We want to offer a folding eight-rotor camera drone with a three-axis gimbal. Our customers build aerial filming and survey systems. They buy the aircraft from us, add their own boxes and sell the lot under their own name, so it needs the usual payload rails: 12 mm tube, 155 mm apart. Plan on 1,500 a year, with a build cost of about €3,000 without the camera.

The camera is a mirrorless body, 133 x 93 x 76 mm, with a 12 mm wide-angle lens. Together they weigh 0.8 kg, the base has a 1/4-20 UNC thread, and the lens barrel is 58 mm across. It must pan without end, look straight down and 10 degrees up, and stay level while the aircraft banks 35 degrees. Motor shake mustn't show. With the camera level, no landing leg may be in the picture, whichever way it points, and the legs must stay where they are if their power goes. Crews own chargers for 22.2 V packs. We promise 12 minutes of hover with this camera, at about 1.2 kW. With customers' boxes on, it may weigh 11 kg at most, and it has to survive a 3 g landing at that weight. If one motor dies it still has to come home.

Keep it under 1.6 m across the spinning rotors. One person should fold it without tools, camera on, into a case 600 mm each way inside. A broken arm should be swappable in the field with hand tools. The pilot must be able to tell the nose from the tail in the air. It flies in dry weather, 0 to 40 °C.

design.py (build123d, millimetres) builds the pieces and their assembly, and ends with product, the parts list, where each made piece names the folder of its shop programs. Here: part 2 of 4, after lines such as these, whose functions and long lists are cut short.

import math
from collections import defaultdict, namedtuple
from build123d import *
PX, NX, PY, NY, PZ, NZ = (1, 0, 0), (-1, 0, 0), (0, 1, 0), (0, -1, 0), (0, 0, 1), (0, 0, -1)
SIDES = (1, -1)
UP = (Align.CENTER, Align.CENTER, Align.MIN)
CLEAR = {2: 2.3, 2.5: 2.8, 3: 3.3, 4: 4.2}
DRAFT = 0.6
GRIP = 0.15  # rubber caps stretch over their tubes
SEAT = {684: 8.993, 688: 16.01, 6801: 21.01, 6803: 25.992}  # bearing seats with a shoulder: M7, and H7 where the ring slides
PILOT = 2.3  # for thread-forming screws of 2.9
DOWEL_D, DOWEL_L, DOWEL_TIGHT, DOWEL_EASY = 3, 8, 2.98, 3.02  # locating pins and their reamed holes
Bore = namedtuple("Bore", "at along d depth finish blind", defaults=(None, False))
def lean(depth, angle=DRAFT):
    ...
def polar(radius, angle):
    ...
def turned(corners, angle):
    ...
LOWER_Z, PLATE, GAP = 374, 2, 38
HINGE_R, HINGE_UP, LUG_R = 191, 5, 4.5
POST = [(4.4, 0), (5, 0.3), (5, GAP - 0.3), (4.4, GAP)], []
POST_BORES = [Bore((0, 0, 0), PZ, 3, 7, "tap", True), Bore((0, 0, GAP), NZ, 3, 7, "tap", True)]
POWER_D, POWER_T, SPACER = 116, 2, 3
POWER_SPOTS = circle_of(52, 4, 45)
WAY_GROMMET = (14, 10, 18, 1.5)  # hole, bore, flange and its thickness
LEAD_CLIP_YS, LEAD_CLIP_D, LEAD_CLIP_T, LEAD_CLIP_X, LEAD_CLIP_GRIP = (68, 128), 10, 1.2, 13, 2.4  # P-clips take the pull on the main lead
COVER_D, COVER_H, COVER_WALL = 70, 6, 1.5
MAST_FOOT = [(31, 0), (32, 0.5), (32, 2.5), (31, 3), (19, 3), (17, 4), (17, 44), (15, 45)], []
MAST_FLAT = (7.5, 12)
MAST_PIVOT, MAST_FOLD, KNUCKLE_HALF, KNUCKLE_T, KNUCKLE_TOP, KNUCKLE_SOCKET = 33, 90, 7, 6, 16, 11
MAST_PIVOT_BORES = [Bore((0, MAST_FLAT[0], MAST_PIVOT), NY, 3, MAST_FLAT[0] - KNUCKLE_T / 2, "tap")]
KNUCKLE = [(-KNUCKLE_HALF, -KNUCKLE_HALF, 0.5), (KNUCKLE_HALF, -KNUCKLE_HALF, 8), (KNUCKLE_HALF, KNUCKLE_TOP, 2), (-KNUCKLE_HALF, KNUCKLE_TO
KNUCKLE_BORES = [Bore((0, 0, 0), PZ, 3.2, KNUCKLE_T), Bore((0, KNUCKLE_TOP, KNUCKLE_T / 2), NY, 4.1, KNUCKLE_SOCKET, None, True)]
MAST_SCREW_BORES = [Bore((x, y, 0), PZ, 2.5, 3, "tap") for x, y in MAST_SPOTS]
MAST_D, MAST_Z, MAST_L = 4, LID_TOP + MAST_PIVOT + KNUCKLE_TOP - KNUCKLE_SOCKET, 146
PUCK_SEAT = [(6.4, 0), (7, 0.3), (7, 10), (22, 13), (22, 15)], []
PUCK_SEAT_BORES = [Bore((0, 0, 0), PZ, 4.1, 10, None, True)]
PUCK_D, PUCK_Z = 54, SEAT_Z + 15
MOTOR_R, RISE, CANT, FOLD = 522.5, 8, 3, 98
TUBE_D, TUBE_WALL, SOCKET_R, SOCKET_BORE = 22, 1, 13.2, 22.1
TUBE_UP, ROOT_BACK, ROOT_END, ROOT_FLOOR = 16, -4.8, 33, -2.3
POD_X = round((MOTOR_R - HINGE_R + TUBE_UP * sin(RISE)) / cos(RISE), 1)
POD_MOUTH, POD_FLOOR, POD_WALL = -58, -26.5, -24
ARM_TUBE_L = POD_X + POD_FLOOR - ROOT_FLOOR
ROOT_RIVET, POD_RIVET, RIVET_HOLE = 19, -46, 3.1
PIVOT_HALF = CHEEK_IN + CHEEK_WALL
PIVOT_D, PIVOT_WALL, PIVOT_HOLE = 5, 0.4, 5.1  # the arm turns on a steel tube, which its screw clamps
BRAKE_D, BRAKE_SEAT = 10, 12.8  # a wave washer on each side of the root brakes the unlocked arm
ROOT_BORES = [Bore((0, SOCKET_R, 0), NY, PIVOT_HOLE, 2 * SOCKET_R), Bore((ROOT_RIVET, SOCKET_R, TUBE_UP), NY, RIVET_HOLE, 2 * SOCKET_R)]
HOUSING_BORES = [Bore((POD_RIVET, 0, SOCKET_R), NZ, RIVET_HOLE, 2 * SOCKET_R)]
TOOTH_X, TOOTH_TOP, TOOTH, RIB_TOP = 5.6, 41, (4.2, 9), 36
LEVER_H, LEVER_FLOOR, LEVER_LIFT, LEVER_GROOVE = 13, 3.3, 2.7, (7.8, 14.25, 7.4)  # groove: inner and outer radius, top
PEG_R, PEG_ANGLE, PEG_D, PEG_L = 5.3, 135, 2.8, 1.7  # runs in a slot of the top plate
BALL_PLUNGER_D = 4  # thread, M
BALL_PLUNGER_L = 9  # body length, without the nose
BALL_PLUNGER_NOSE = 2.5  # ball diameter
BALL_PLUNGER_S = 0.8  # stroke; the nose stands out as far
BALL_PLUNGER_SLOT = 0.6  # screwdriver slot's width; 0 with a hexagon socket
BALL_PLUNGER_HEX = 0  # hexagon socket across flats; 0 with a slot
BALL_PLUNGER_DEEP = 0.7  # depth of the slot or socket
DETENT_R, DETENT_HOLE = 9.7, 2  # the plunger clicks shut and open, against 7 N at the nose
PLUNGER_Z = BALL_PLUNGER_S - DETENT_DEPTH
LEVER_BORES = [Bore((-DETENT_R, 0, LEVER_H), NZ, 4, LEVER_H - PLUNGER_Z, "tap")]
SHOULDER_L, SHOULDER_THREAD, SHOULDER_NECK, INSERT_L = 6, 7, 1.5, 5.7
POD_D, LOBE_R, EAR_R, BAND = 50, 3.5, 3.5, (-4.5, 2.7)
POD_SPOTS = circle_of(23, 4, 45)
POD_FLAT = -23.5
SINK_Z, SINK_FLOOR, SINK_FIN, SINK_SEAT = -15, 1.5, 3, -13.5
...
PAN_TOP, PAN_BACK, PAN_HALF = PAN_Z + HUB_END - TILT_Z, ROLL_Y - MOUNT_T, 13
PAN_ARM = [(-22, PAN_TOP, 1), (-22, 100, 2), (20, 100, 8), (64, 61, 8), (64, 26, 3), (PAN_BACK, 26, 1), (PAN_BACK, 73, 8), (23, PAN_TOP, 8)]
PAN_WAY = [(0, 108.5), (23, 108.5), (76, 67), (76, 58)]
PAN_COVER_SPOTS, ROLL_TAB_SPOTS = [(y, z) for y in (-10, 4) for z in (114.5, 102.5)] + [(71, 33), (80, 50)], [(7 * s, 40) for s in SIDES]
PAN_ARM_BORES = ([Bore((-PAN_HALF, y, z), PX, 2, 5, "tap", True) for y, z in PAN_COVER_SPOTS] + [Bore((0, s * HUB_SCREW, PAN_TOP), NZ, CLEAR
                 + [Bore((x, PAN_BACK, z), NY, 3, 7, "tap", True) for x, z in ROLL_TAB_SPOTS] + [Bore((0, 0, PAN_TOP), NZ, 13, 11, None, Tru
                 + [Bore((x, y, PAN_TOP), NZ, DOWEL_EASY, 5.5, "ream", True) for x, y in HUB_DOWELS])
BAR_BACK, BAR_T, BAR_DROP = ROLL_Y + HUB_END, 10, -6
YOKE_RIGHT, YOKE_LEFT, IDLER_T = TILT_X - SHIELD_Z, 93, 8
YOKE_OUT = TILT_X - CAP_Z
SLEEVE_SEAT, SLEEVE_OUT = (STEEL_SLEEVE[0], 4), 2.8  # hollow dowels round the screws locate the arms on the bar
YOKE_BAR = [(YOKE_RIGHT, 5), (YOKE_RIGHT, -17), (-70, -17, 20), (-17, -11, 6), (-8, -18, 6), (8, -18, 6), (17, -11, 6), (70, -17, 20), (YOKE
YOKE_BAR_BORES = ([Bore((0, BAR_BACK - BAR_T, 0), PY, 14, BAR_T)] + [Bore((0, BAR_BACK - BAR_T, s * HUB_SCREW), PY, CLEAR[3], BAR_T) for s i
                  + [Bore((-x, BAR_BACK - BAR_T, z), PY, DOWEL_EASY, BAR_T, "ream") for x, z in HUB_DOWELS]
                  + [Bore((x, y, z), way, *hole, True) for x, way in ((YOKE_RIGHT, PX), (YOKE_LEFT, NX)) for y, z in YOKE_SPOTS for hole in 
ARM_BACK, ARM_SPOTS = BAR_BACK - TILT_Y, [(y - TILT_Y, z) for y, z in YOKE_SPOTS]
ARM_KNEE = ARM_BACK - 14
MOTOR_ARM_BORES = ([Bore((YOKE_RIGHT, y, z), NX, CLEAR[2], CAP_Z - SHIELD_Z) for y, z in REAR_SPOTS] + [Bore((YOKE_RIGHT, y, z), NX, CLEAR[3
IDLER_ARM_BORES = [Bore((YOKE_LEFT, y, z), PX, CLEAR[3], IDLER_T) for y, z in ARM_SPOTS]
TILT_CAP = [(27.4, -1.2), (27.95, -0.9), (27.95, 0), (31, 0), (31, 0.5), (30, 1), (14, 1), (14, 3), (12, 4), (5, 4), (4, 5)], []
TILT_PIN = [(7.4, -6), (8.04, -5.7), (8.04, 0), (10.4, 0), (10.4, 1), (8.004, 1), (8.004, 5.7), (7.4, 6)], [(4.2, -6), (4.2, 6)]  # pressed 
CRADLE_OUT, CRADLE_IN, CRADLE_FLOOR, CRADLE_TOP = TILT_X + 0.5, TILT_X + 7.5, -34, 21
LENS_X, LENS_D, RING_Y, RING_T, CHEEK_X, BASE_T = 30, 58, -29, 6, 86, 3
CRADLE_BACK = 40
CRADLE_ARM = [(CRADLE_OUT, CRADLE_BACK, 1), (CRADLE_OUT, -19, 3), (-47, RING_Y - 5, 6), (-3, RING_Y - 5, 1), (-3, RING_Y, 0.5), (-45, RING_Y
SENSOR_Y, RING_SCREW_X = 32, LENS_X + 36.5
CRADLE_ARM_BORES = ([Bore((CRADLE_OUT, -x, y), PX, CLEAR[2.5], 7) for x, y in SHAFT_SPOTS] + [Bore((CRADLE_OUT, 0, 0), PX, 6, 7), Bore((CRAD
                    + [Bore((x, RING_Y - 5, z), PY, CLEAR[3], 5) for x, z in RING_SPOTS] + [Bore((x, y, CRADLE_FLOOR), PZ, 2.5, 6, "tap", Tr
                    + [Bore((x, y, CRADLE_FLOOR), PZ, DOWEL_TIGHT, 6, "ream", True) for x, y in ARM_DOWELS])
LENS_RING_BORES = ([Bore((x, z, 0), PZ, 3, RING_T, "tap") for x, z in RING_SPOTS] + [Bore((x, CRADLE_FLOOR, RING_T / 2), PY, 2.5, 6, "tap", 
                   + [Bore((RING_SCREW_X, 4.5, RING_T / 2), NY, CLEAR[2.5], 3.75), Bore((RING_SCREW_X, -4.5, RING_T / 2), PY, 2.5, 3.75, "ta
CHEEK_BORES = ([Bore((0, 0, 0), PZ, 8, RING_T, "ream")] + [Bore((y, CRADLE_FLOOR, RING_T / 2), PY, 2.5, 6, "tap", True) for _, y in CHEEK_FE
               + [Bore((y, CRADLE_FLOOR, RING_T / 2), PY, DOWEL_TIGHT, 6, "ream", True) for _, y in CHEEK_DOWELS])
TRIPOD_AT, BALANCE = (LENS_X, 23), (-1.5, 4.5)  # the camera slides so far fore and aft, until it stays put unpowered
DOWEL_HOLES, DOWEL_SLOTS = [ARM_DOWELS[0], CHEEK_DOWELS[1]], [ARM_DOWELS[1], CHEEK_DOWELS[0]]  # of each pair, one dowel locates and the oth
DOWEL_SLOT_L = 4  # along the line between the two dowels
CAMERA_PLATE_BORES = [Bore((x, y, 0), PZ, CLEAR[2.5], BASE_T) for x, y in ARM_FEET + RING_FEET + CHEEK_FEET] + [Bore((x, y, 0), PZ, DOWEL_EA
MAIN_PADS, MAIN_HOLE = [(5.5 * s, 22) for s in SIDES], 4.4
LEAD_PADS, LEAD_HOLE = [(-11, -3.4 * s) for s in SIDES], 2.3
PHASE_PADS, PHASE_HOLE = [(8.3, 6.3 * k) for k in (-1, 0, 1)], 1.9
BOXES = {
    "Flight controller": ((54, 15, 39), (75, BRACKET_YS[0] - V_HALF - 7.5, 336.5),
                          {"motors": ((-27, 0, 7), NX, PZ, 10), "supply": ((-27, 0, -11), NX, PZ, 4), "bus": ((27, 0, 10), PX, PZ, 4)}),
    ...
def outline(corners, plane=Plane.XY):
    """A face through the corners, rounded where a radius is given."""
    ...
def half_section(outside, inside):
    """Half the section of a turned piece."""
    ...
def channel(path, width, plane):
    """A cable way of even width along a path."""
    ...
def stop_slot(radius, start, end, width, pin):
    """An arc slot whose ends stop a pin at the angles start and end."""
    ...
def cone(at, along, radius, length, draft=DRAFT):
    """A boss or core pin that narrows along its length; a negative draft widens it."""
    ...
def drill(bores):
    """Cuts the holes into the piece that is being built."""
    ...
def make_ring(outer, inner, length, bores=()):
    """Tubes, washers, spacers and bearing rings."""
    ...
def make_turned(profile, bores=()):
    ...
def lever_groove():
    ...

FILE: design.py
def make_lock_lever(bores=LEVER_BORES):
    """Its nose turns over the arm root's tooth."""
    wings = Plane.XY.offset(LEVER_LIFT)  # they pass over the bracket's screws
    with BuildPart() as lever:
        extrude(outline([(0, -6), (18.3, -8.5, 4), (18.3, 8.5, 4), (0, 6)], wings), 8.5, taper=1)
        extrude(outline([(-DETENT_R, -3.2), (17, -4.5, 2), (17, 4.5, 2), (-DETENT_R, 3.2)], wings), LEVER_H - LEVER_LIFT, taper=1)
        for x, radius, foot in ((0, 6.9, 0), (-DETENT_R, 4, PLUNGER_Z)):  # hub, and the plunger's boss
            add([cone((x, 0, LEVER_LIFT), PZ, radius, LEVER_H - LEVER_LIFT, 1), cone((x, 0, LEVER_LIFT), NZ, radius, LEVER_LIFT - foot, 1)])
        add(cone(polar(PEG_R, PEG_ANGLE), NZ, PEG_D / 2, PEG_L))
        add(lever_groove(), mode=Mode.SUBTRACT)
        add(cone((0, 0, LEVER_H), NZ, 4.9, LEVER_H - LEVER_FLOOR, 1), mode=Mode.SUBTRACT)
        Cylinder(2.1, LEVER_FLOOR, align=UP, mode=Mode.SUBTRACT)
        with BuildSketch(Plane.XY.offset(LEVER_H)):
            with Locations((8.5, 0), (13.3, 0)):
                RectangleRounded(3.5, 4.4, 0.8)
        extrude(amount=-3, taper=1, mode=Mode.SUBTRACT)
        add(cone((-DETENT_R, 0, LEVER_H), NZ, 1.5, LEVER_H), mode=Mode.SUBTRACT)
        drill(bores)
    return lever.part


def make_terminal_cover():
    r, w = COVER_D / 2, COVER_WALL
    with BuildPart() as cover:
        revolve(outline([(1.7, 0), (3.2, 0), (3.3, COVER_H - w), (r - w - 0.3, COVER_H - w, 0.8), (r - w, 0), (r, 0), (r - 0.4, COVER_H, 2), (1.6, COVER_H)], Plane.XZ), Axis.Z)
    return cover.part


def make_power_board():
    with BuildPart() as board:
        Cylinder(POWER_D / 2, POWER_T, align=UP)
        with Locations((0, 0), *POWER_SPOTS):
            Hole(1.6)
        with Locations(*MAIN_PADS):
            Hole(MAIN_HOLE / 2)
    return board.part


def make_post():
    return make_turned(POST, POST_BORES)


def make_mast_foot():
    with BuildPart() as foot:
        revolve(half_section(*MAST_FOOT), Axis.Z)
        with Locations((0, MAST_FLAT[0] + 5, MAST_FLAT[1])):  # a flat for the bus hub
            Box(20, 10, 40, align=UP, mode=Mode.SUBTRACT)
        with Locations((0, KNUCKLE_T / 2 - 10, MAST_PIVOT - KNUCKLE_HALF)):  # the lap's floor stops the knuckle upright and laid down
            Box(20, 20, 40, align=UP, mode=Mode.SUBTRACT)
        drill(MAST_PIVOT_BORES + MAST_SCREW_BORES)
    return foot.part


def make_mast_knuckle():
    return make_cut_plate(outline(KNUCKLE), KNUCKLE_T, KNUCKLE_BORES)


def make_mast_rod():
    return make_ring(MAST_D, 0, MAST_L)


def make_puck_seat():
    return make_turned(PUCK_SEAT, PUCK_SEAT_BORES)


# ======== Arm

def root_core():
    """The socket for the tube, and the cable way behind it."""
    return cone((ROOT_FLOOR, 0, TUBE_UP), PX, SOCKET_BORE / 2, 70, -DRAFT).fuse(cone((ROOT_FLOOR, 0, TUBE_UP), NX, 8.5, 4))


def make_arm_root(bores=ROOT_BORES):
    top = TUBE_UP + SOCKET_R + 1
    low = SOCKET_R - lean(TUBE_UP + LUG_R)
    barrel = Solid.make_cylinder(SOCKET_R, 60, Plane((-10, 0, TUBE_UP), x_dir=PY, z_dir=PX))
    with BuildPart() as pockets:
        with BuildSketch(Plane.XY.offset(-LUG_R)):
            with Locations((19, 5.9), (19, -5.9)):
                RectangleRounded(22.5, 9.8, 1)
            with Locations((-2, 0)):
                RectangleRounded(14.5, 18, 1)
        extrude(amount=TUBE_UP, taper=DRAFT)
        add(barrel, mode=Mode.SUBTRACT)
    with BuildPart() as root:
        add(barrel)
        extrude(outline([(-SOCKET_R, TUBE_UP), (-low, -LUG_R), (low, -LUG_R), (SOCKET_R, TUBE_UP)], Plane.YZ.offset(-10)), 60)
        side = [(ROOT_BACK, TUBE_UP), (-LUG_R + 0.1, -LUG_R, LUG_R), (9, -LUG_R), (ROOT_END - 0.3, 1.5), (ROOT_END, TUBE_UP), (ROOT_END - 0.3, top), (ROOT_BACK + lean(top - TUBE_UP, RISE), top)]
        extrude(outline(side, Plane.XZ), 20, both=True, mode=Mode.INTERSECT)
        foot = top - 2.5
        with BuildSketch(Plane.XY.offset(foot)), Locations((TOOTH_X, 0)):
            RectangleRounded(*TOOTH, 1.5)
        extrude(amount=TOOTH_TOP - foot, taper=DRAFT)
        for y in (2.4, -2.4):  # two ribs back the tooth
            loft([outline([(TOOTH_X, y - w), (x, y - w), (x, y + w), (TOOTH_X, y + w)], Plane.XY.offset(z)) for x, w, z in ((18, 1.1, foot), (8.6, 1, RIB_TOP))])
        add(pockets.part, mode=Mode.SUBTRACT)
        for s in SIDES:  # flat seats for the brake washers, open below
            with BuildSketch(Plane.XZ.offset(s * BRAKE_SEAT)):
                SlotCenterPoint((0, -LUG_R), (0, 0), BRAKE_D + 0.3)
            extrude(amount=s, mode=Mode.SUBTRACT)
        add(root_core(), mode=Mode.SUBTRACT)
        drill(bores)
    return root.part


def make_hinge_sleeve():
    return make_ring(PIVOT_D, PIVOT_D - 2 * PIVOT_WALL, 2 * PIVOT_HALF)


def arm_tube_bores(hand):
    """The rivet holes set the rotor's sideways lean."""
    x, y = polar(1, 90 + hand * CANT)
    return [Bore((TUBE_D / 2, 0, ROOT_RIVET - ROOT_FLOOR), NX, RIVET_HOLE, TUBE_D),
            Bore((x * TUBE_D / 2, y * TUBE_D / 2, POD_X + POD_RIVET - ROOT_FLOOR), (-x, -y, 0), RIVET_HOLE, TUBE_D)]


def make_arm_tube(hand):
    return make_ring(TUBE_D, TUBE_D - 2 * TUBE_WALL, ARM_TUBE_L, arm_tube_bores(hand))


def housing_core():
    return cone((POD_FLOOR, 0, 0), NX, SOCKET_BORE / 2, 70, -DRAFT).fuse(cone((POD_FLOOR, 0, -2), PX, 6, POD_WALL - POD_FLOOR + 0.5))


def make_motor_housing(bores=HOUSING_BORES):
    with BuildPart() as housing:
        with BuildSketch() as band:
            Circle(POD_D / 2)
            add(outline([(-34, -12), (-15, -19.8), (-15, 19.8), (-34, 12)]))
            Circle(POD_D / 2 - 2.5, mode=Mode.SUBTRACT)
            add(outline([(POD_WALL + 0.2, -12), (-12, -17), (-12, 17), (POD_WALL + 0.2, 12)]), mode=Mode.SUBTRACT)
        for height in BAND:
            extrude(Plane((0, 0, 0), PX, (0, 0, height)) * band.sketch, abs(height), taper=1)
            add([cone((x, y, 0), (0, 0, height), EAR_R, abs(height), 1) for x, y in POD_SPOTS])
            add([cone((x, y, 0), (0, 0, height), 2.5, height if height > 0 else -ESC_Z - ESC_T) for x, y in ESC_SPOTS])
            for web in ESC_BOSSES:
                extrude(channel(web, 2, Plane((0, 0, 0), PX, (0, 0, height))), abs(height), taper=1)
            extrude(outline([(POD_MOUTH + 4, -12), (POD_WALL - 1, -15.5), (POD_WALL - 1, 15.5), (POD_MOUTH + 4, 12)], Plane((0, 0, 0), PX, (0, 0, height))), 1.2, taper=1)  # the socket's side ribs
        add([cone((x, y, ESC_Z + ESC_T), PZ, 0.88, 8) for x, y in ESC_SPOTS], mode=Mode.SUBTRACT)
        socket = [(POD_MOUTH, 0), (POD_MOUTH + 0.6, SOCKET_R), (POD_FLOOR - 1, SOCKET_R), (POD_WALL - 0.4, 11), (POD_WALL, 0)]
        revolve(outline(socket), Axis.X)
        add(housing_core(), mode=Mode.SUBTRACT)
        with Locations(*POD_SPOTS):
            Hole(POD_SPACER[0] / 2 + 0.1)
        drill(bores)
    return housing.part


def sink_seats():
    """Recesses for the screws' heads."""
    return [cone((x, y, SINK_Z), PZ, 2.5, SINK_SEAT - SINK_Z, 3) for x, y in POD_SPOTS]


def make_heat_sink(bores=SINK_BORES):
    r, floor, rim = POD_D / 2, SINK_Z + SINK_FLOOR, BAND[0]
    with BuildPart() as sink:
        revolve(outline([(0, SINK_Z), (r, SINK_Z), (r - 0.3, rim), (r - 1.9, rim), (r - 2.4, floor, 0.5), (0, floor)], Plane.XZ), Axis.Z)
        extrude(outline([(-12, floor), (12, floor), (12.5, rim), (-12.5, rim)], Plane.YZ.offset(-30)), 15, mode=Mode.SUBTRACT)  # the leads come in here
        extrude(outline([(-30, SINK_Z), (POD_FLAT, SINK_Z), (POD_FLAT + 0.1, floor), (-30, floor)], Plane.XZ), 12, both=True, mode=Mode.SUBTRACT)
        gap = Solid.extrude(outline([(-0.8, rim - SINK_FIN), (0.8, rim - SINK_FIN), (1.1, rim), (-1.1, rim)], Plane.YZ.offset(r - 4)), (5, 0, 0))
        with Locations(*[Rot(Z=side + 9.5 * k) for side in (-90, 0, 90) for k in range(-3, 4)]):
            add(gap, mode=Mode.SUBTRACT)
        add([cone((x, y, SINK_Z), PZ, LOBE_R + 0.1, rim - SINK_Z, 3) for x, y in POD_SPOTS])
        with BuildSketch(Plane.XY.offset(floor)), Locations(*[(x, 0) for x in PAD_XS]):
            RectangleRounded(PAD[0] + 0.4, PAD[1] + 1.4, 0.8)
        extrude(amount=PAD_Z - floor, taper=3)
        add(sink_seats(), mode=Mode.SUBTRACT)
        drill(bores)
    return sink.part


def make_speed_controller():
    """Screwed to the housing, and notched round the sink's bosses."""
    with BuildPart() as board:
        Cylinder(ESC_D / 2, ESC_T, align=UP)
        with Locations(*POD_SPOTS):
            Hole(LOBE_R + 0.3)
        with Locations(*ESC_SPOTS):
            Hole(1.2)
        for spots, d in ((LEAD_PADS, LEAD_HOLE), (PHASE_PADS, PHASE_HOLE)):
            with Locations(*spots):
                Hole(d / 2)
    return board.part


def make_thermal_pad():
    with BuildPart() as pad:
        Box(*PAD, align=UP)
    return pad.part


def make_motor_gasket():
    return make_ring(*GASKET)


def make_arm_grommet():
    return make_ring(*ARM_GROMMET)


def motor_plate_sketch():
    with BuildSketch() as sketch:
        Circle(POD_D / 2 - 0.5)
        with Locations(*POD_SPOTS):
            Circle(EAR_R)
        with Locations((POD_FLAT - 5, 0)):
            Rectangle(10, POD_D, mode=Mode.SUBTRACT)
        fillet(sketch.vertices(), 2)
    return sketch.sketch


def make_motor_plate():
    with BuildPart() as plate:
        extrude(motor_plate_sketch(), MOTOR_PLATE_T)
        Hole(SHAFT_WAY / 2)
        with Locations(*MOTOR_SPOTS):
            Hole(CLEAR[3] / 2)
        with Locations(*VENT_SPOTS):
            Hole(VENT_D / 2)
        drill(MOTOR_PLATE_BORES)
    return plate.part


def make_motor_base():
    return make_turned(MOTOR_BASE, MOTOR_BASE_BORES)


def make_motor_shaft():
    return make_turned(MOTOR_SHAFT)


def make_rotor_ring():
    return make_turned(ROTOR_RING)


def make_bell():
    """The rotor's lid; its radial channels draw air through the windings."""
    with BuildPart() as bell:
        revolve(half_section(*BELL), Axis.Z)
        for reach, depth in ((26, FAN_DEPTH), (17.5, 5)):
            with BuildSketch(Plane.XY.offset(BELL_TOP)):
                for angle in FAN_ANGLES:
                    SlotCenterPoint(polar((11 + reach) / 2, angle), polar(reach, angle), FAN_W)
            extrude(amount=-depth, mode=Mode.SUBTRACT)
        drill(BELL_SHAFT_BORES + BELL_BORES)
    return bell.part


def blade_point(hand, x, along, cambered=0, up=0):
    """A point of the section at x, by its shares of chord and camber."""
    lead, trail, _, camber, angle = BLADE[x]
    y = lead + along * (trail - lead)
    return Vector(x, hand * y, lean(max(x - EYE_END, 0), BLADE_CONE) + lean(y, angle) + (cambered - 0.85) * camber + up)


def blade_section(hand, x):
    """A cambered aerofoil with a round nose, thickest at three tenths of its chord."""
    upper, lower = ([blade_point(hand, x, along, cambered, s * (thick * BLADE[x][2] + (along == 1) * BLADE_EDGE / 2)) for along, cambered, thick in AEROFOIL] for s in SIDES)
    return Face(Wire([Edge.make_bezier(*upper), Edge.make_line(upper[-1], lower[-1]), Edge.make_bezier(*lower[::-1])]))


def tongue_section(hand, x):
    (half, thickness), rise = TONGUE[x], lean(x - EYE_END, BLADE_CONE)
    return Face(Wire.make_polygon([(x, hand * a * half, rise + lean(a * half, BLADE[x][4]) + b * thickness / 2) for a, b in ((1, 1), (-1, 1), (-1, -1), (1, -1))]))


def make_blade(hand):
    """hand 1 turns anticlockwise, seen from above."""
    with BuildPart() as blade:
        extrude(outline([(-EYE_R, -EYE_R, 6.5), (EYE_END, -EYE_R), (EYE_END, EYE_R), (-EYE_R, EYE_R, 6.5)]), EYE_T / 2, both=True)
        loft([tongue_section(hand, x) for x in TONGUE], ruled=True)
        loft([blade_section(hand, x) for x in BLADE], ruled=True)
        Hole(EYE_HOLE / 2)
    return blade.part


def make_blade_cover():
    with BuildPart() as cover:
        extrude(outline(BLADE_COVER), BLADE_COVER_T)
        for x, d in BLADE_COVER_HOLES:
            with Locations((x, 0)):
                Hole(d / 2)
    return cover.part


# ======== Landing gear

def make_gear_beam():
    with BuildPart() as beam:
        extrude(outline(BEAM + turned(BEAM, 180), Plane.XY.offset(BEAM_Z)), LOWER_Z - BEAM_Z)
        drill(BEAM_BORES)
    return beam.part


def side_plate_sketch():
    with BuildSketch() as sketch:
        add(outline(SIDE_PLATE))
        add(outline([(56, 351, 2), (78, 326, 2), (78, 351, 2)]), mode=Mode.SUBTRACT)
        with Locations(*BEAM_SIDE_SPOTS, *SLEEVE_SPOTS):
            Circle(CLEAR[3] / 2, mode=Mode.SUBTRACT)
        with Locations((RAIL_X, UPPER_RAIL_Z)):
            Circle(RAIL_D / 2 + 0.25, mode=Mode.SUBTRACT)
    return sketch.sketch


def make_cut_plate(sketch, thickness, bores=()):
    with BuildPart() as plate:
        extrude(sketch, thickness)
        drill(bores)
    return plate.part


def make_servo_plate():
    return make_cut_plate(side_plate_sketch(), SIDE_T, SERVO_PLATE_BORES)


def make_spring_plate():
    return make_cut_plate(side_plate_sketch(), SIDE_T, SPRING_PLATE_BORES)


def make_sleeve():
    return make_turned(SLEEVE, SLEEVE_BORES)


def spline(play=0, turned=0):
    """The servo's serrations."""
    return [polar(((SPLINE_D, SPLINE_ROOT)[k % 2] + play) / 2, turned + 180 * k / SPLINE_TEETH) for k in range(2 * SPLINE_TEETH)]


def make_crank(broached=True):
    """A fork between two journals; the servo's serrations enter one of them."""
    with BuildPart() as crank:
        extrude(outline(CRANK), CRANK_HALF, both=True)
        Cylinder(JOURNAL_D / 2 - 0.01, 2 * CRANK_END)
        for x, floor in ((-25, CRANK_WEB), (CRANK_R - 6, CRANK_RELIEF)):  # room for the link, and for the corners of its end
            with BuildSketch(Plane.XZ.offset(-floor)), Locations((x, 0)):
                RectangleRounded(50, 2 * (LINK_HALF + FORK_PLAY), 3.2, align=(Align.MIN, Align.CENTER))
            extrude(amount=30, mode=Mode.SUBTRACT)
        drill(CRANK_BORES)
        if broached:
            extrude(outline(spline(SPLINE_PLAY), Plane.XY.offset(-CRANK_END)), SPLINE_DEPTH, mode=Mode.SUBTRACT)
    return crank.part


def make_link(bores=LINK_BORES):
    """Forked round the leg holder's tail; both pins are pressed into it."""
    near, far, gap = -LINK_T / 2, LINK_L + LINK_T / 2, TAIL_HALF + FORK_PLAY
    half = [(far, LINK_HALF, 0.5), (near, LINK_HALF, 0.5), (near, gap, 0.8), (FORK_DEPTH, gap, 1.5)]
    return make_cut_plate(outline(half + [(x, -y, r) for x, y, r in reversed(half)]), LINK_T, bores)


def make_leg_holder():
    with BuildPart() as holder:
        extrude(outline(HOLDER, Plane.XZ), HOLDER_HALF, both=True)
        extrude(outline(TAIL, Plane.XZ), TAIL_HALF, both=True)
        extrude(outline(PINCH_EARS, Plane.XZ), PINCH_HALF, both=True)
        extrude(channel([(0, HOLDER_END), (0, PINCH_END)], PINCH_SLIT, Plane.YZ), 30, mode=Mode.SUBTRACT)
        with Locations((0, -HOLDER_HALF, -12.5)):  # clears the tip of the spring post's screw
            Box(40, 2, 11, mode=Mode.SUBTRACT)
        with Locations((HOLDER_X, HOLDER_HALF, HOLDER_END)):  # and that of a servo screw
            Box(8, 2, 90, mode=Mode.SUBTRACT)
        with Locations((0, 0, HOLDER_END)):
            Cylinder(LEG_BORE / 2, HOLDER_FLOOR - HOLDER_END, align=UP, mode=Mode.SUBTRACT)
        drill(HOLDER_BORES + PINCH_BORES)
    return holder.part


def make_leg_tube():
    return make_ring(LEG_D, LEG_D - 2 * TUBE_WALL, LEG_TUBE_L, LEG_TUBE_BORES)


def make_skid():
    return make_ring(SKID_D, SKID_D - 2 * SKID_WALL, SKID_L, SKID_BORES)


def tee_cores():
    skid = [cone((0, 0, 0), way, SKID_D / 2 + 0.05, 60, -DRAFT) for way in (PX, NX)]
    leg = cone((0, TEE_FLOOR, 0), PY, LEG_BORE / 2, 70, -DRAFT) + cone((0, TEE_FLOOR, 0), NY, 10.8, 7, 34)
    return [leg - skid, *skid]


def make_tee(bores=TEE_BORES):
    """X along the skid, Y up the leg."""
    with BuildPart() as tee:
        revolve(outline([(-TEE_HALF - 1, 0), (-TEE_HALF, 10), (-16, 10.7), (16, 10.7), (TEE_HALF, 10), (TEE_HALF + 1, 0)]), Axis.X)
        revolve(outline([(0, 0), (9, 0), (15, TEE_FLOOR - 1, 4), (15, TEE_TOP), (0, TEE_TOP + 2)]), Axis.Y)
        add([cone((0, y, 0), way, 3.7, half, 1) for y, half, _ in TEE_BOLTS for way in (PZ, NZ)])
        add(tee_cores(), mode=Mode.SUBTRACT)
        drill(bores)
    return tee.part


def make_skid_pad():
    """Origin on the skid's end."""
    with BuildPart() as pad:
        revolve(outline([(0, 0), (SKID_D / 2 - GRIP, 0), (SKID_D / 2 - GRIP, -24), (10.2, -24), (10.6, -14, 2), (PAD_D / 2, -11, 3), (PAD_D / 2, 3, 5), (7, 8, 3), (0, 8)], Plane.XZ), Axis.Z)
    return pad.part


def collar_sketch():
    with BuildSketch() as sketch:
        Circle(LEG_D / 2 + 2)
        with Locations((COLLAR_SCREW + 1.5, 0)):
            RectangleRounded(11, 9, 1)
        with Locations((COLLAR_EYE, 6.5 - MODULE_HALF - SIDE_T)):
            RectangleRounded(7, 13, 1)
        Circle(LEG_D / 2, mode=Mode.SUBTRACT)
        with Locations((COLLAR_SCREW, 0)):
            Rectangle(16, SLIT, mode=Mode.SUBTRACT)
    return sketch.sketch


def make_collar():
    with BuildPart() as collar:
        extrude(collar_sketch(), COLLAR_L / 2, both=True)
        drill(COLLAR_BORES)
    return collar.part


def make_spring_post():
    return make_turned(SPRING_POST)


def make_retract_board():
    with BuildPart() as board:
        with BuildSketch():
            RectangleRounded(*GEAR_BOARD[:2], 2)
            with Locations(*GEAR_BOARD_SPOTS):
                Circle(1.35, mode=Mode.SUBTRACT)
        extrude(amount=GEAR_BOARD[2])
    return board.part


# ======== Payload frame

def make_rail():
    return make_ring(RAIL_D, RAIL_D - 2 * TUBE_WALL, RAIL_L)


def make_cross_tube():
    return make_ring(CROSS_D, CROSS_D - 2 * TUBE_WALL, 2 * CROSS_HALF)


def make_rail_cap():
    with BuildPart() as cap:
        revolve(outline([(0, 0), (RAIL_D / 2 - GRIP, 0), (RAIL_D / 2 - GRIP, -7), (7.5, -7), (7.4, 3, 3), (0, 3)], Plane.XZ), Axis.Z)
    return cap.part


def v_bracket_pins():
    return [cone(Vector(at) + Vector(way) * depth, -Vector(way), PILOT / 2 - 0.05, 30, -DRAFT) for at, way, depth in V_PINS]

def make_v_bracket():
    """Origin on the upper rail, X outboard, Y up: a panel for a box, and two struts down to the damper."""
    foot = DAMPER_X - RAIL_X
    rim = [(-9, V_TOP - 1, 6), (-9, -7, 1), (-11.5, -9, 1), (-11.5, -46, 2), (foot - 3.2, V_FOOT), (foot + 3.2, V_FOOT), (foot + 12, -46, 3), (foot + 12, -8, 4), (V_SCREW_X + 3.2, -8, 1), (V_SCREW_X + 3.2, V_TOP), (9, V_TOP), (8, V_TOP - 1)]
    with BuildPart() as bracket:
        with BuildSketch() as face:
            add(outline(rim))
            add(outline([(-7.5, -45.3, 0.6), (foot - 3.2, -61.8, 0.8), (foot - 3.2, -52.5, 2), (foot + 7.2, -52.5, 0.8), (foot + 9.5, -45.3, 0.8)]), mode=Mode.SUBTRACT)
            Circle(RAIL_D / 2 + 0.05, mode=Mode.SUBTRACT)
        extrude(amount=V_HALF, taper=1)
        with BuildSketch(Plane.XY.offset(V_HALF)):
            with Locations((13, -27)), GridLocations(23, 17.5, 2, 2):
                RectangleRounded(20.8, 15.3, 1)
            add([outline(pocket) for pocket in V_POCKETS])
        extrude(amount=-2.8, taper=1, mode=Mode.SUBTRACT)
        add([cone(spot, PZ, 3.2, V_HALF, 1) for spot in BOX_SPOTS])
        add([cone(spot, PZ, CLEAR[3] / 2, V_HALF, -DRAFT) for spot in BOX_SPOTS], mode=Mode.SUBTRACT)
        mirror(about=Plane.XY)
        add(v_bracket_pins(), mode=Mode.SUBTRACT)
    return bracket.part


def make_receiver_plate():
    return make_cut_plate(outline(RECEIVER_PLATE), PLATE)


def make_damper():
    """A grommet in the cross plate, which rests on its bulb."""
    with BuildPart() as damper:
        revolve(outline([(3, -9), (9.8, -9, 3.5), (9.8, 0, 3.5), (5, 0), (5, CROSS_T), (6.5, CROSS_T), (6, CROSS_T + 2), (3, CROSS_T + 2)], Plane.XZ), Axis.Z)
    return damper.part


def make_damper_pin():
    return make_turned(DAMPER_PIN)


def make_cross_plate():
    with BuildPart() as plate:
        with BuildSketch():
            SlotCenterToCenter(2 * DAMPER_X, 22)
            with Locations((0, 10)):
                RectangleRounded(112, 26, 10)
            with Locations((0, PAN_Y - BRACKET_YS[0])):  # clears the pan drive
                Circle(23, mode=Mode.SUBTRACT)
            for s in SIDES:
                for x, d in ((DAMPER_X, 10), (RAIL_X + SADDLE_SCREW, CLEAR[2.5]), (RAIL_X - SADDLE_SCREW, CLEAR[2.5]), (TRAY_SCREW_X, CLEAR[3])):
                    with Locations((s * x, 0)):
                        Circle(d / 2, mode=Mode.SUBTRACT)
        extrude(amount=CROSS_T)
        fillet([e for e in plate.edges().filter_by(Axis.Z) if abs(abs(e.center().X) - 56) < 0.01 and abs(e.center().Y - 11) < 0.01], 1.8)
    return plate.part


def make_battery_tray():
    front = BRACKET_YS[0]
    with BuildPart() as tray:
        with BuildSketch():
            add(outline([(-52, front - 6, 5), (-30, front - 6, 5), (-20, front + 4, 5), (20, front + 4, 5), (30, front - 6, 5), (52, front - 6, 5), (52, 187, 10), (-52, 187, 10)]))
            with Locations(*[(s * TRAY_SCREW_X, y) for s in SIDES for y in BRACKET_YS]):
                Circle(CLEAR[3] / 2, mode=Mode.SUBTRACT)
            with Locations(*[(s * (BATTERY[0] / 2 + 2), y) for s in SIDES for y in STRAP_YS]):
                SlotCenterToCenter(STRAP_W + 1, 4, rotation=90, mode=Mode.SUBTRACT)
            with Locations((0, -15), (0, 105)):
                RectangleRounded(44, 24, 6, mode=Mode.SUBTRACT)
        extrude(amount=TRAY_T)
    return tray.part


def saddle_sketch():
    with BuildSketch() as sketch:
        add(outline(SADDLE))
        Circle(RAIL_D / 2, mode=Mode.SUBTRACT)
        with Locations((-SADDLE_SCREW, SADDLE_SLIT_Z)):
            Rectangle(12, SLIT, mode=Mode.SUBTRACT)
    return sketch.sketch


def make_saddle():
    """A slit clamp that hangs the lower rail under the cross plate."""
    with BuildPart() as saddle:
        extrude(Plane.XZ * saddle_sketch(), SADDLE_L / 2, both=True)
        drill(SADDLE_BORES)
    return saddle.part


def make_hanger():
    with BuildPart() as hanger:
        extrude(outline(HANGER, Plane.XZ), HANGER_L / 2, both=True)
        drill(HANGER_BORES)
    return hanger.part


# ======== Gimbal

def make_drive_housing():
    return make_turned(DRIVE_HOUSING, DRIVE_HOUSING_BORES)


def make_drive_shaft():
    return make_turned(DRIVE_SHAFT, DRIVE_SHAFT_BORES)


def make_end_shield():
    return make_turned(END_SHIELD, END_SHIELD_BORES)


def make_output_hub(bores=OUTPUT_HUB_BORES):
    groove = Pos(Z=HUB_FLANGE) * stop_slot(*ROLL_STOP)
    with BuildPart() as hub:
        revolve(half_section(*OUTPUT_HUB), Axis.Z)
        extrude(groove, ROLL_STOP_DEPTH, NZ, mode=Mode.SUBTRACT)
        drill(bores)
    return hub.part


def make_drive_cap():
    with BuildPart() as cap:
        revolve(half_section(*DRIVE_CAP), Axis.Z)
        with Locations((-21, 0, SHIELD_Z)):  # the bus comes in here
            Box(10, *CAP_NOTCH, align=UP, mode=Mode.SUBTRACT)
        drill(DRIVE_CAP_BORES)
    return cap.part


def make_drive_board():
    with BuildPart() as board:
        with BuildSketch():
            Circle(DRIVE_BOARD_D / 2)
            Circle(DRIVE_BOARD_HOLE / 2, mode=Mode.SUBTRACT)
            with Locations((PHASE_R + 0.5, 0)):
                Circle(2.5, mode=Mode.SUBTRACT)
            with Locations(*BOARD_SPOTS):
                Circle(1.1, mode=Mode.SUBTRACT)
        extrude(amount=DRIVE_BOARD_T)
    return board.part


def make_top_frame():
    with BuildPart() as frame:
        with BuildSketch():
            add(outline(TOP_FRAME))
            Circle(MOUNT_WAY / 2, mode=Mode.SUBTRACT)
            with Locations(*FRONT_SPOTS):
                Circle(1.45, mode=Mode.SUBTRACT)
            with Locations(*[(a * (RAIL_X + x), b * HANGER_Y) for a in SIDES for b in SIDES for x in HANGER_SCREWS]):
                Circle(CLEAR[3] / 2, mode=Mode.SUBTRACT)
            with Locations((39, 0), (-39, 0)):
                RectangleRounded(22, 40, 6, mode=Mode.SUBTRACT)
        extrude(amount=MOUNT_T)
    return frame.part


def make_pan_arm(bores=PAN_ARM_BORES):
    with BuildPart() as arm:
        extrude(outline(PAN_ARM, Plane.YZ), PAN_HALF, both=True)
        extrude(channel(PAN_WAY, 7, Plane.YZ.offset(-PAN_HALF)), 10, mode=Mode.SUBTRACT)
        extrude(channel([(28, 103.5), (75, 66), (75, 52)], 12.5, Plane.YZ.offset(PAN_HALF)), -12, mode=Mode.SUBTRACT)  # lightening pocket
        drill(bores)
    return arm.part


def make_pan_arm_cover():
    with BuildPart() as cover:
        extrude(outline(PAN_ARM), 1)
        with Locations(*PAN_COVER_SPOTS):
            Hole(CLEAR[2] / 2)
    return cover.part


def make_roll_plate():
    with BuildPart() as plate:
        with BuildSketch():
            Circle(DRIVE_D / 2)
            with Locations((0, 32)):
                RectangleRounded(2 * PAN_HALF, 40, 3)
            Circle(MOUNT_WAY / 2, mode=Mode.SUBTRACT)
            with Locations(*FRONT_SPOTS):
                Circle(1.45, mode=Mode.SUBTRACT)
            with Locations(*ROLL_TAB_SPOTS):
                Circle(CLEAR[3] / 2, mode=Mode.SUBTRACT)
        extrude(amount=MOUNT_T)
        drill(ROLL_PLATE_BORES)
    return plate.part


def make_yoke_bar():
    front = Plane.XZ.offset(BAR_T - BAR_BACK)
    with BuildPart() as bar:
        extrude(outline(YOKE_BAR, front), -BAR_T)
        extrude(channel([(0, 0), (-17, 0), (-70, BAR_DROP), (YOKE_RIGHT - 3, BAR_DROP)], 6, front), -7, mode=Mode.SUBTRACT)
        extrude(channel([(22, -0.5), (68, BAR_DROP)], 14, front), -7, mode=Mode.SUBTRACT)
        with BuildSketch(front), Locations((0, HUB_SCREW), (0, -HUB_SCREW)):
            Circle(3.2)
        extrude(amount=-4, mode=Mode.SUBTRACT)
        drill(YOKE_BAR_BORES)
    return bar.part


def yoke_arm_sketch(hub_d, plane):
    with BuildSketch(plane) as sketch:
        Circle(hub_d / 2)
        add(outline([(0, 12), (0, -12), (ARM_KNEE, BAR_DROP - 11, 20), (ARM_BACK, BAR_DROP - 11, 3), (ARM_BACK, BAR_DROP + 11, 3), (ARM_KNEE, BAR_DROP + 11, 20)]))
        fillet([v for v in sketch.vertices() if abs(math.hypot(v.X, v.Y) - hub_d / 2) < 0.01 and abs(v.Y) > 5], 6)
    return sketch.sketch


def make_motor_arm():
    """The yoke's right arm; its head houses the tilt drive's board."""
    inner = Plane.YZ.offset(YOKE_RIGHT)
    with BuildPart() as arm:
        extrude(yoke_arm_sketch(DRIVE_D, inner), YOKE_OUT - YOKE_RIGHT)
        for d, depth in ((SPIGOT_D, 10.3), (28, 12)):
            with BuildSketch(inner):
                Circle(d / 2)
            extrude(amount=-depth, mode=Mode.SUBTRACT)
        extrude(channel([(15, 0), (26, 0), (ARM_KNEE, BAR_DROP), (ARM_BACK - 6.5, BAR_DROP)], 7, inner), -8, mode=Mode.SUBTRACT)
        extrude(channel([(10, 0), (20, 0)], CAP_NOTCH[0] + 1, inner), -8, mode=Mode.SUBTRACT)  # room for the bus plug
        with BuildSketch(inner), Locations(*ARM_SPOTS):
            Circle(SLEEVE_SEAT[0] / 2)
        extrude(amount=-SLEEVE_OUT - 0.2, mode=Mode.SUBTRACT)
        drill(MOTOR_ARM_BORES)
    return arm.part


def make_idler_arm():
    inner = Plane.YZ.offset(YOKE_LEFT)
    with BuildPart() as arm:
        extrude(yoke_arm_sketch(30, inner), IDLER_T)
        for d, depth in ((SEAT[688], 5.4), (14, IDLER_T)):  # the bearing floats along its seat
            with BuildSketch(inner):
                Circle(d / 2)
            extrude(amount=depth, mode=Mode.SUBTRACT)
        extrude(channel([(20, -2), (ARM_KNEE - 6, -5)], 14, inner), 5, mode=Mode.SUBTRACT)
        with BuildSketch(inner), Locations(*ARM_SPOTS):
            Circle(SLEEVE_SEAT[0] / 2)
        extrude(amount=SLEEVE_OUT + 0.2, mode=Mode.SUBTRACT)
        drill(IDLER_ARM_BORES)
    return arm.part


def make_bus_grommet():
    return make_ring(*BUS_GROMMET)


def make_tilt_cap():
    return make_turned(TILT_CAP)


def make_tilt_pin():
    return make_turned(TILT_PIN)


def make_cradle_arm():
    inner, groove = Plane.YZ.offset(CRADLE_IN), Plane.YZ.offset(CRADLE_OUT) * stop_slot(*TILT_STOP)
    with BuildPart() as arm:
        extrude(outline(CRADLE_ARM, Plane.XY.offset(CRADLE_FLOOR)), CRADLE_TOP - CRADLE_FLOOR)
        with BuildSketch(Plane.YZ.offset(CRADLE_OUT)):  # pilot for the tilt shaft
            Circle(17.1 / 2)
        extrude(amount=1, mode=Mode.SUBTRACT)
        with BuildSketch(inner):
            Circle(9.5)
            SlotCenterPoint((SENSOR_Y / 2, 0), (SENSOR_Y, 0), 9)
        extrude(amount=-3, mode=Mode.SUBTRACT)
        extrude(groove, TILT_STOP_DEPTH, PX, mode=Mode.SUBTRACT)
        drill(CRADLE_ARM_BORES)
    return arm.part


def make_lens_ring():
    with BuildPart() as ring:
        with BuildSketch():
            add(outline([(-17, 18, 3), (-17, -18, 3), (-3, -18, 3), (LENS_X - 26, CRADLE_FLOOR, 1), (LENS_X + 26, CRADLE_FLOOR, 1), (LENS_X + 26, 18)]))
            with Locations((LENS_X, 0)):
                Circle(LENS_D / 2 + 4.5)
                Circle(LENS_D / 2 + 0.05, mode=Mode.SUBTRACT)
            with Locations((RING_SCREW_X - 1, 0)):  # pinch lug
                RectangleRounded(10, 9, 1)
                Rectangle(16, SLIT, mode=Mode.SUBTRACT)
        extrude(amount=RING_T)
        drill(LENS_RING_BORES)
    return ring.part


def make_cradle_cheek():
    return make_cut_plate(outline([(-19.5, CRADLE_FLOOR, 1), (19.5, CRADLE_FLOOR, 1), (10, 11, 9), (-10, 11, 9)]), RING_T, CHEEK_BORES)


def dowel_slots():
    with BuildSketch() as sketch, Locations(*DOWEL_SLOTS):
        SlotOverall(DOWEL_SLOT_L, DOWEL_EASY, rotation=90)
    return sketch.sketch


def make_camera_plate(slotted=True):
    left, (x, y) = CHEEK_X + RING_T, TRIPOD_AT
    with BuildPart() as plate:
        with BuildSketch():
            add(outline([(CRADLE_OUT, CRADLE_BACK, 3), (CRADLE_OUT, -17, 4), (-48, RING_Y - 1, 4), (70, RING_Y - 1, 4), (left, -18, 4), (left, CRADLE_BACK, 3)]))
            SlotCenterPoint((x, y + sum(BALANCE) / 2), (x, y + BALANCE[1]), 6.6, mode=Mode.SUBTRACT)  # 1/4-20 UNC tripod screw
            with Locations((-22, 0)):
                RectangleRounded(50, 36, 6, mode=Mode.SUBTRACT)
        extrude(amount=BASE_T)
        if slotted:
            extrude(dowel_slots(), BASE_T, mode=Mode.SUBTRACT)
        drill(CAMERA_PLATE_BORES)
    return plate.part


# ======== Bought parts

BUTTON_HEADS = {2.5: (4.7, 1.4, 1.5), 3: (5.7, 1.65, 2), 4: (7.6, 2.2, 2.5)}  # ISO 7380: diameter, height, key
CAP_HEADS = {2: (3.8, 2, 1.5), 2.5: (4.5, 2.5, 2), 3: (5.5, 3, 2.5)}  # ISO 4762
PAN_HEADS = {2.2: (4.2, 1.8), 2.9: (5.5, 2.4)}
SEAM = 0.4


def make_screw(d, length, head, dome):
    across, high, key = head
    crown = [(across / 2, 0.15 * high), (0.4 * across, 0.68 * high), (0.23 * across, high)] if dome else [(across / 2, 0.9 * high), (0.45 * across, high)]
    with BuildPart() as screw:
        revolve(outline([(0, -length), (0.38 * d, -length), (d / 2, 0.12 * d - length), (d / 2, 0), (across / 2, 0), *crown, (0, high)], Plane.XZ), Axis.Z)
        with BuildSketch(Plane.XY.offset(high)):
            RegularPolygon(key / 2, 6, major_radius=False)
        extrude(amount=-0.55 * high, mode=Mode.SUBTRACT)
    return screw.part


def make_button_screw(d, length):
    return make_screw(d, length, BUTTON_HEADS[d], True)


def make_cap_screw(d, length):
    return make_screw(d, length, CAP_HEADS[d], False)


def make_tapping_screw(d, length):
    across, high = PAN_HEADS[d]
    with BuildPart() as screw:
        revolve(half_section([(0.2 * d, -length), (d, 0.8 * d - length), (d, 0), (across, 0), (across, 0.58 * high), (0.65 * across, high)], []), Axis.Z)
        with Locations((0, 0, high)), PolarLocations(0, 2, 0, 180):
            Box(across / 2, d / 4, 1.1 * high, mode=Mode.SUBTRACT)
    return screw.part


def make_keyed(profile, key, depth):
    """Set, shoulder and tripod screws: turned, with a hexagon socket on top."""
    with BuildPart() as screw:
        revolve(half_section(profile, []), Axis.Z)
        with BuildSketch(Plane.XY.offset(profile[-1][1])):
            RegularPolygon(key / 2, 6, major_radius=False)
        extrude(amount=-depth, mode=Mode.SUBTRACT)
    return screw.part


def make_set_screw(d, length):
    return make_keyed([(0.76 * d, -length), (d, 0.12 * d - length), (d, 0)], d / 2, 0.4 * length)


def make_shoulder_screw():
    return make_keyed([(2.4, -SHOULDER_THREAD), (3, 0.3 - SHOULDER_THREAD), (3, -SHOULDER_NECK), (2.2, -SHOULDER_NECK), (2.2, 0), (4, 0), (4, SHOULDER_L), (7, SHOULDER_L), (7, SHOULDER_L + 3)], 2, 1.5)


def make_tripod_screw():
    return make_keyed([(5.5, -8), (6.35, -7.5), (6.35, 0), (12, 0), (12, 1.5), (10, 2.2)], 4, 1.8)


def make_dowel(d, length):
    """ISO 8734, with its lead-in at the origin."""
    r, lead_in = d / 2, 0.16 * d
    with BuildPart() as dowel:
        revolve(outline([(0, 0), (r - lean(lead_in, 15), 0), (r, lead_in), (r, length, 0.32), (0, length)], Plane.XZ), Axis.Z)
    return dowel.part


def make_ball_plunger_body():
    r = BALL_PLUNGER_NOSE / 2
    lip = 0.12 * r
    mouth = math.sqrt(r * r - max(0, r - BALL_PLUNGER_S - lip) ** 2) + 0.02
    with BuildPart() as body:
        with Locations((0, 0, -BALL_PLUNGER_L / 2)):
            Cylinder(BALL_PLUNGER_D / 2, BALL_PLUNGER_L)
        chamfer(body.edges().filter_by(GeomType.CIRCLE), 0.08 * BALL_PLUNGER_D)
        with Locations((0, 0, -lip / 2)):
            Cylinder(mouth, lip, mode=Mode.SUBTRACT)  # rolled in, keeps the ball
        with Locations((0, 0, -lip - 0.3 * BALL_PLUNGER_L)):
            Cylinder(r + 0.05, 0.6 * BALL_PLUNGER_L, mode=Mode.SUBTRACT)  # room for the spring
        if BALL_PLUNGER_SLOT:
            with Locations((0, 0, BALL_PLUNGER_DEEP / 2 - BALL_PLUNGER_L)):
                Box(2 * BALL_PLUNGER_D, BALL_PLUNGER_SLOT, BALL_PLUNGER_DEEP, mode=Mode.SUBTRACT)
        else:
            with BuildSketch(Plane.XY.offset(-BALL_PLUNGER_L)):
                RegularPolygon(BALL_PLUNGER_HEX / 2, 6, major_radius=False)
            extrude(amount=BALL_PLUNGER_DEEP, mode=Mode.SUBTRACT)
    return body.part


def make_ball_plunger_ball():
    with BuildPart() as ball:
        with Locations((0, 0, BALL_PLUNGER_S - BALL_PLUNGER_NOSE / 2)):
            Sphere(BALL_PLUNGER_NOSE / 2)
    return ball.part


def make_thumb_screw():
    with BuildPart() as screw:
        revolve(half_section([(2.4, -10), (3, -9.7), (3, 0), (6, 0), (6, 5), (11.4, 5), (12, 5.3), (12, 7.2), (11.4, 7.5)], []), Axis.Z)
        with Locations((0, 0, 6)), PolarLocations(6, 34):
            Box(0.6, 0.6, 4, rotation=(0, 0, 45), mode=Mode.SUBTRACT)
    return screw.part


def make_lead_clip():
    """A P-clip, drawn shut; the lead runs along Y."""
    r = LEAD_CLIP_D / 2 + LEAD_CLIP_T
    with BuildPart() as clip:
        with BuildSketch(Plane.XZ):
            Rectangle(LEAD_CLIP_X + 5, LEAD_CLIP_GRIP, align=Align.MIN)
            with Locations((0, r)):
                Circle(r)
                Circle(LEAD_CLIP_D / 2, mode=Mode.SUBTRACT)
        extrude(amount=5, both=True)
        with Locations((LEAD_CLIP_X, 0)):
            Hole(2.2)
    return clip.part


def make_plate_grommet():
    hole, bore, flange, lip = WAY_GROMMET
    with BuildPart() as grommet:
        revolve(outline([(bore / 2, -lip, 0.5), (flange / 2, -lip, 0.8), (flange / 2, 0), (hole / 2, 0), (hole / 2, PLATE), (flange / 2, PLATE), (flange / 2, PLATE + lip, 0.8), (bore / 2, PLATE + lip, 0.5)], Plane.XZ), Axis.Z)
    return grommet.part


def make_light_pipe():
    return make_turned(([(3, -1.6), (5.2, -0.9), (6, 0), (LAMP_D - 0.1, 0), (LAMP_D - 0.1, 2.5), (3.4, 3)], []))


def make_crank_bush():
    """Origin under its flange; it is 0.04 larger than its seat."""
    return make_turned(([(BUSH_D + 0.04, -SIDE_T), (BUSH_D + 0.04, 0), (18, 0), (18, BUSH_FLANGE)], [(JOURNAL_D + 0.03, -SIDE_T), (JOURNAL_D + 0.03, BUSH_FLANGE)]))


def make_nut(d, flats, high):
    with BuildPart() as nut:
        with BuildSketch():
            RegularPolygon(flats / 2, 6, major_radius=False)
            Circle(d / 2, mode=Mode.SUBTRACT)
        extrude(amount=high)
    return nut.part


def make_blind_rivet():
    """As set, with its swollen blind end."""
    return make_turned(([(3.2, -6), (4.3, -4.6), (3, -3.3), (3, 0), (6.3, 0), (6.3, 0.45), (3.5, 1.3)], [(1.8, -6), (1.8, 1.3)]))


def make_e_clip():
    with BuildPart() as clip:
        Cylinder(3.5, 0.6, align=UP)
        Hole(1.6)
        with Locations((3, 0)):
            Box(5, 2.7, 2, mode=Mode.SUBTRACT)
    return clip.part


def make_motor_stator():
    """Laminated core with a coil on each tooth."""
    with BuildPart() as stator:
        with BuildSketch(Plane.XY.offset(STACK_Z)):
            Circle(13.5)
            with PolarLocations(16.5, SLOTS):
                Rectangle(6.4, 1.6)
            with PolarLocations(STATOR_D / 2 - 0.55, SLOTS):
                Rectangle(0.9, 4)
            Circle(6, mode=Mode.SUBTRACT)
            with PolarLocations(9.7, 6):
                Circle(2.2, mode=Mode.SUBTRACT)
        extrude(amount=STACK)
        with BuildSketch(Plane.XY.offset(STACK_Z - 1.5)), PolarLocations(16.3, SLOTS):
            Rectangle(6, 3)
        extrude(amount=STACK + 3)
    return stator.part


def make_magnet_ring():
    with BuildPart() as ring:
        with BuildSketch(Plane.XY.offset(STACK_Z)):
            Circle(21.97)
            Circle(STATOR_D / 2 + 0.3, mode=Mode.SUBTRACT)
            with PolarLocations(STATOR_D / 2 + 0.3, POLES):
                Rectangle(1.4, 0.8, mode=Mode.SUBTRACT)
        extrude(amount=STACK)
    return ring.part


def make_drive_stator():
    top = DRIVE_STACK_Z + DRIVE_STACK
    return make_turned(([(35, DRIVE_STACK_Z - END_TURNS), (36.4, DRIVE_STACK_Z - 2), (36.4, DRIVE_STACK_Z), (40, DRIVE_STACK_Z), (40, top), (36.4, top), (36.4, top + 2), (35, top + END_TURNS)],
                        [(27, DRIVE_STACK_Z - END_TURNS), (25.5, DRIVE_STACK_Z), (25.5, top), (27, top + END_TURNS)]))


def make_slip_ring_stator():
    top = DRIVE_BOARD_Z + DRIVE_BOARD_T
    return make_turned(([(5, 14), (5, top), (11.5, top), (11.5, top + 0.6)], []))


def make_slip_ring_rotor():
    with BuildPart() as rotor:
        revolve(outline([(0, 10), (3.95, 10), (3.95, 26), (2.55, 26), (2.55, 13.9), (0, 13.9)], Plane.XZ), Axis.Z)
    return rotor.part


def make_servo_case():
    """Origin under the ears, on the output's axis."""
    with BuildPart() as case:
        with BuildSketch(Plane.XY.offset(-26.7)), Locations((SERVO_MID, 0)):
            RectangleRounded(*SERVO_CASE, 1.2)
        extrude(amount=36.7)
        for z in (-21, -4):  # bottom cover and gear case
            extrude(seam(*SERVO_CASE, Plane((SERVO_MID, 0, z))), SEAM, mode=Mode.SUBTRACT)
        with BuildSketch():
            with Locations((SERVO_MID, 0)):
                RectangleRounded(54.5, 18, 1.6)
            with Locations(*SERVO_SPOTS):
                Circle(CLEAR[2.5] / 2, mode=Mode.SUBTRACT)
        extrude(amount=SERVO_EAR_T)
        Cylinder(6.5, 11.6, align=UP)
        with Locations((0, 0, 5)):
            Cylinder(3.03, 7, align=UP, mode=Mode.SUBTRACT)
    return case.part


def make_servo_output():
    with BuildPart() as output:
        with Locations((0, 0, 5)):
            Cylinder(3, 6.6, align=UP)
        extrude(outline(spline(turned=CRANK_DOWN), Plane.XY.offset(11.6)), 3.8)
        drill([Bore((0, 0, 15.4), NZ, 3, 6)])
    return output.part


def make_leg_spring():
    eye = 2.35 + SPRING_WIRE / 2
    with BuildPart() as spring:
        r, w = SPRING_D / 2, SPRING_WIRE
        revolve(outline([(0, eye), (w / 2, eye), (w / 2, 5), (r, 5), (r, 40), (w / 2, 40), (w / 2, SPRING_L - eye), (0, SPRING_L - eye), (0, 40 - w), (r - w, 40 - w), (r - w, 5 + w), (0, 5 + w)], Plane.XZ), Axis.Z)
        with BuildSketch(Plane.XZ), Locations((0, 0), (0, SPRING_L)):
            Circle(eye + w / 2)
            Circle(eye - w / 2, mode=Mode.SUBTRACT)
        extrude(amount=0.45, both=True)
    return spring.part


def seam(wide, high, plane):
    """The groove where two shells of a case meet."""
    with BuildSketch(plane) as sketch:
        Rectangle(wide + 1, high + 1)
        RectangleRounded(wide - 2 * SEAM, high - 2 * SEAM, 1, mode=Mode.SUBTRACT)
    return sketch.sketch


def make_box(size, sockets, bores=()):
    """A closed electronics box with the seam of its lid, and its sockets."""
    across = size.index(min(size))
    plane = (Plane.YZ, Plane.ZX, Plane.XY)[across].offset(1.4 - size[across] / 2)
    wide, high = size[across - 2], size[across - 1]
    with BuildPart() as box:
        Box(*size)
        fillet(box.edges(), 1.2)
        extrude(seam(wide, high, plane), SEAM, mode=Mode.SUBTRACT)
        for mouth, way, row, plug in sockets.values():
            with Locations(Plane(mouth, x_dir=row, z_dir=way)):
                Box(*((10.6, 5.6, 14) if plug == "XT30" else (1.25 * plug + 1.6, 4.5, 6.4)), mode=Mode.SUBTRACT)
        drill(bores)
    return box.part


def box_bores(name):
    """Tapped holes in the back of a box that stands on a V bracket."""
    size, (x, _, z), _ = BOXES[name]
    return [Bore((math.copysign(RAIL_X + a, x) - x, size[1] / 2, UPPER_RAIL_Z + b - z), NY, 3, 5.5, "tap") for a, b in BOX_SPOTS if name in SCREWED_BOXES]


def make_unit(name):
    size, _, sockets = BOXES[name]
    return make_box(size, sockets, box_bores(name))


def make_power_unit():
    with BuildPart() as box:
        add(make_unit("Power unit"))
        add(cone((0, -BOXES["Power unit"][0][1] / 2, 0), NY, 2, 0.8, 30))  # its lamp
    return box.part


def make_receiver():
    long, deep, high = BOXES["Receiver"][0]
    with BuildPart() as box:
        add(make_unit("Receiver"))
        extrude(seam(deep, high, Plane.YZ.offset(4 - long / 2)), SEAM, mode=Mode.SUBTRACT)  # its end cap
    return box.part


def make_video_transmitter():
    with BuildPart() as box:
        add(make_unit("Video transmitter"))
        with Locations((0, -10, 1.5)):  # room for the roll plate's screws
            Box(22, 4, 8, mode=Mode.SUBTRACT)
    return box.part


def make_gps_puck():
    r = PUCK_D / 2
    with BuildPart() as puck:
        revolve(outline([(0, 0), (r - 3, 0, 3), (r, 4, 2), (r, 6), (r - SEAM, 6), (r - SEAM, 6 + SEAM), (r, 6 + SEAM), (r, 10, 3), (r - 10, 14, 20), (0, 15)], Plane.XZ), Axis.Z)
    return puck.part


def make_battery():
    with BuildPart() as pack:
        Box(*BATTERY, align=UP)
        fillet(pack.edges(), 4)
        with BuildSketch(Plane((0, BATTERY[1] / 2, BATTERY_SOCKET_Z), PX, NY)), GridLocations(BULLET_PITCH, 0, 2, 1):  # 7 mm sockets, AS150 and XT150
            Circle(3.5)
        extrude(amount=10.5, mode=Mode.SUBTRACT)
    return pack.part


def make_strap():
    x, top = BATTERY[0] / 2, BATTERY[2]
    with BuildPart() as strap:
        extrude(outline([(-x - 1, -TRAY_T - 1, 1), (x + 1, -TRAY_T - 1, 1), (x + 1, top + 1, 5), (-x - 1, top + 1, 5)], Plane.XZ), STRAP_W / 2, both=True)
        extrude(outline([(-x, -TRAY_T), (x, -TRAY_T), (x, top, 4), (-x, top, 4)], Plane.XZ), STRAP_W / 2, both=True, mode=Mode.SUBTRACT)
    return strap.part
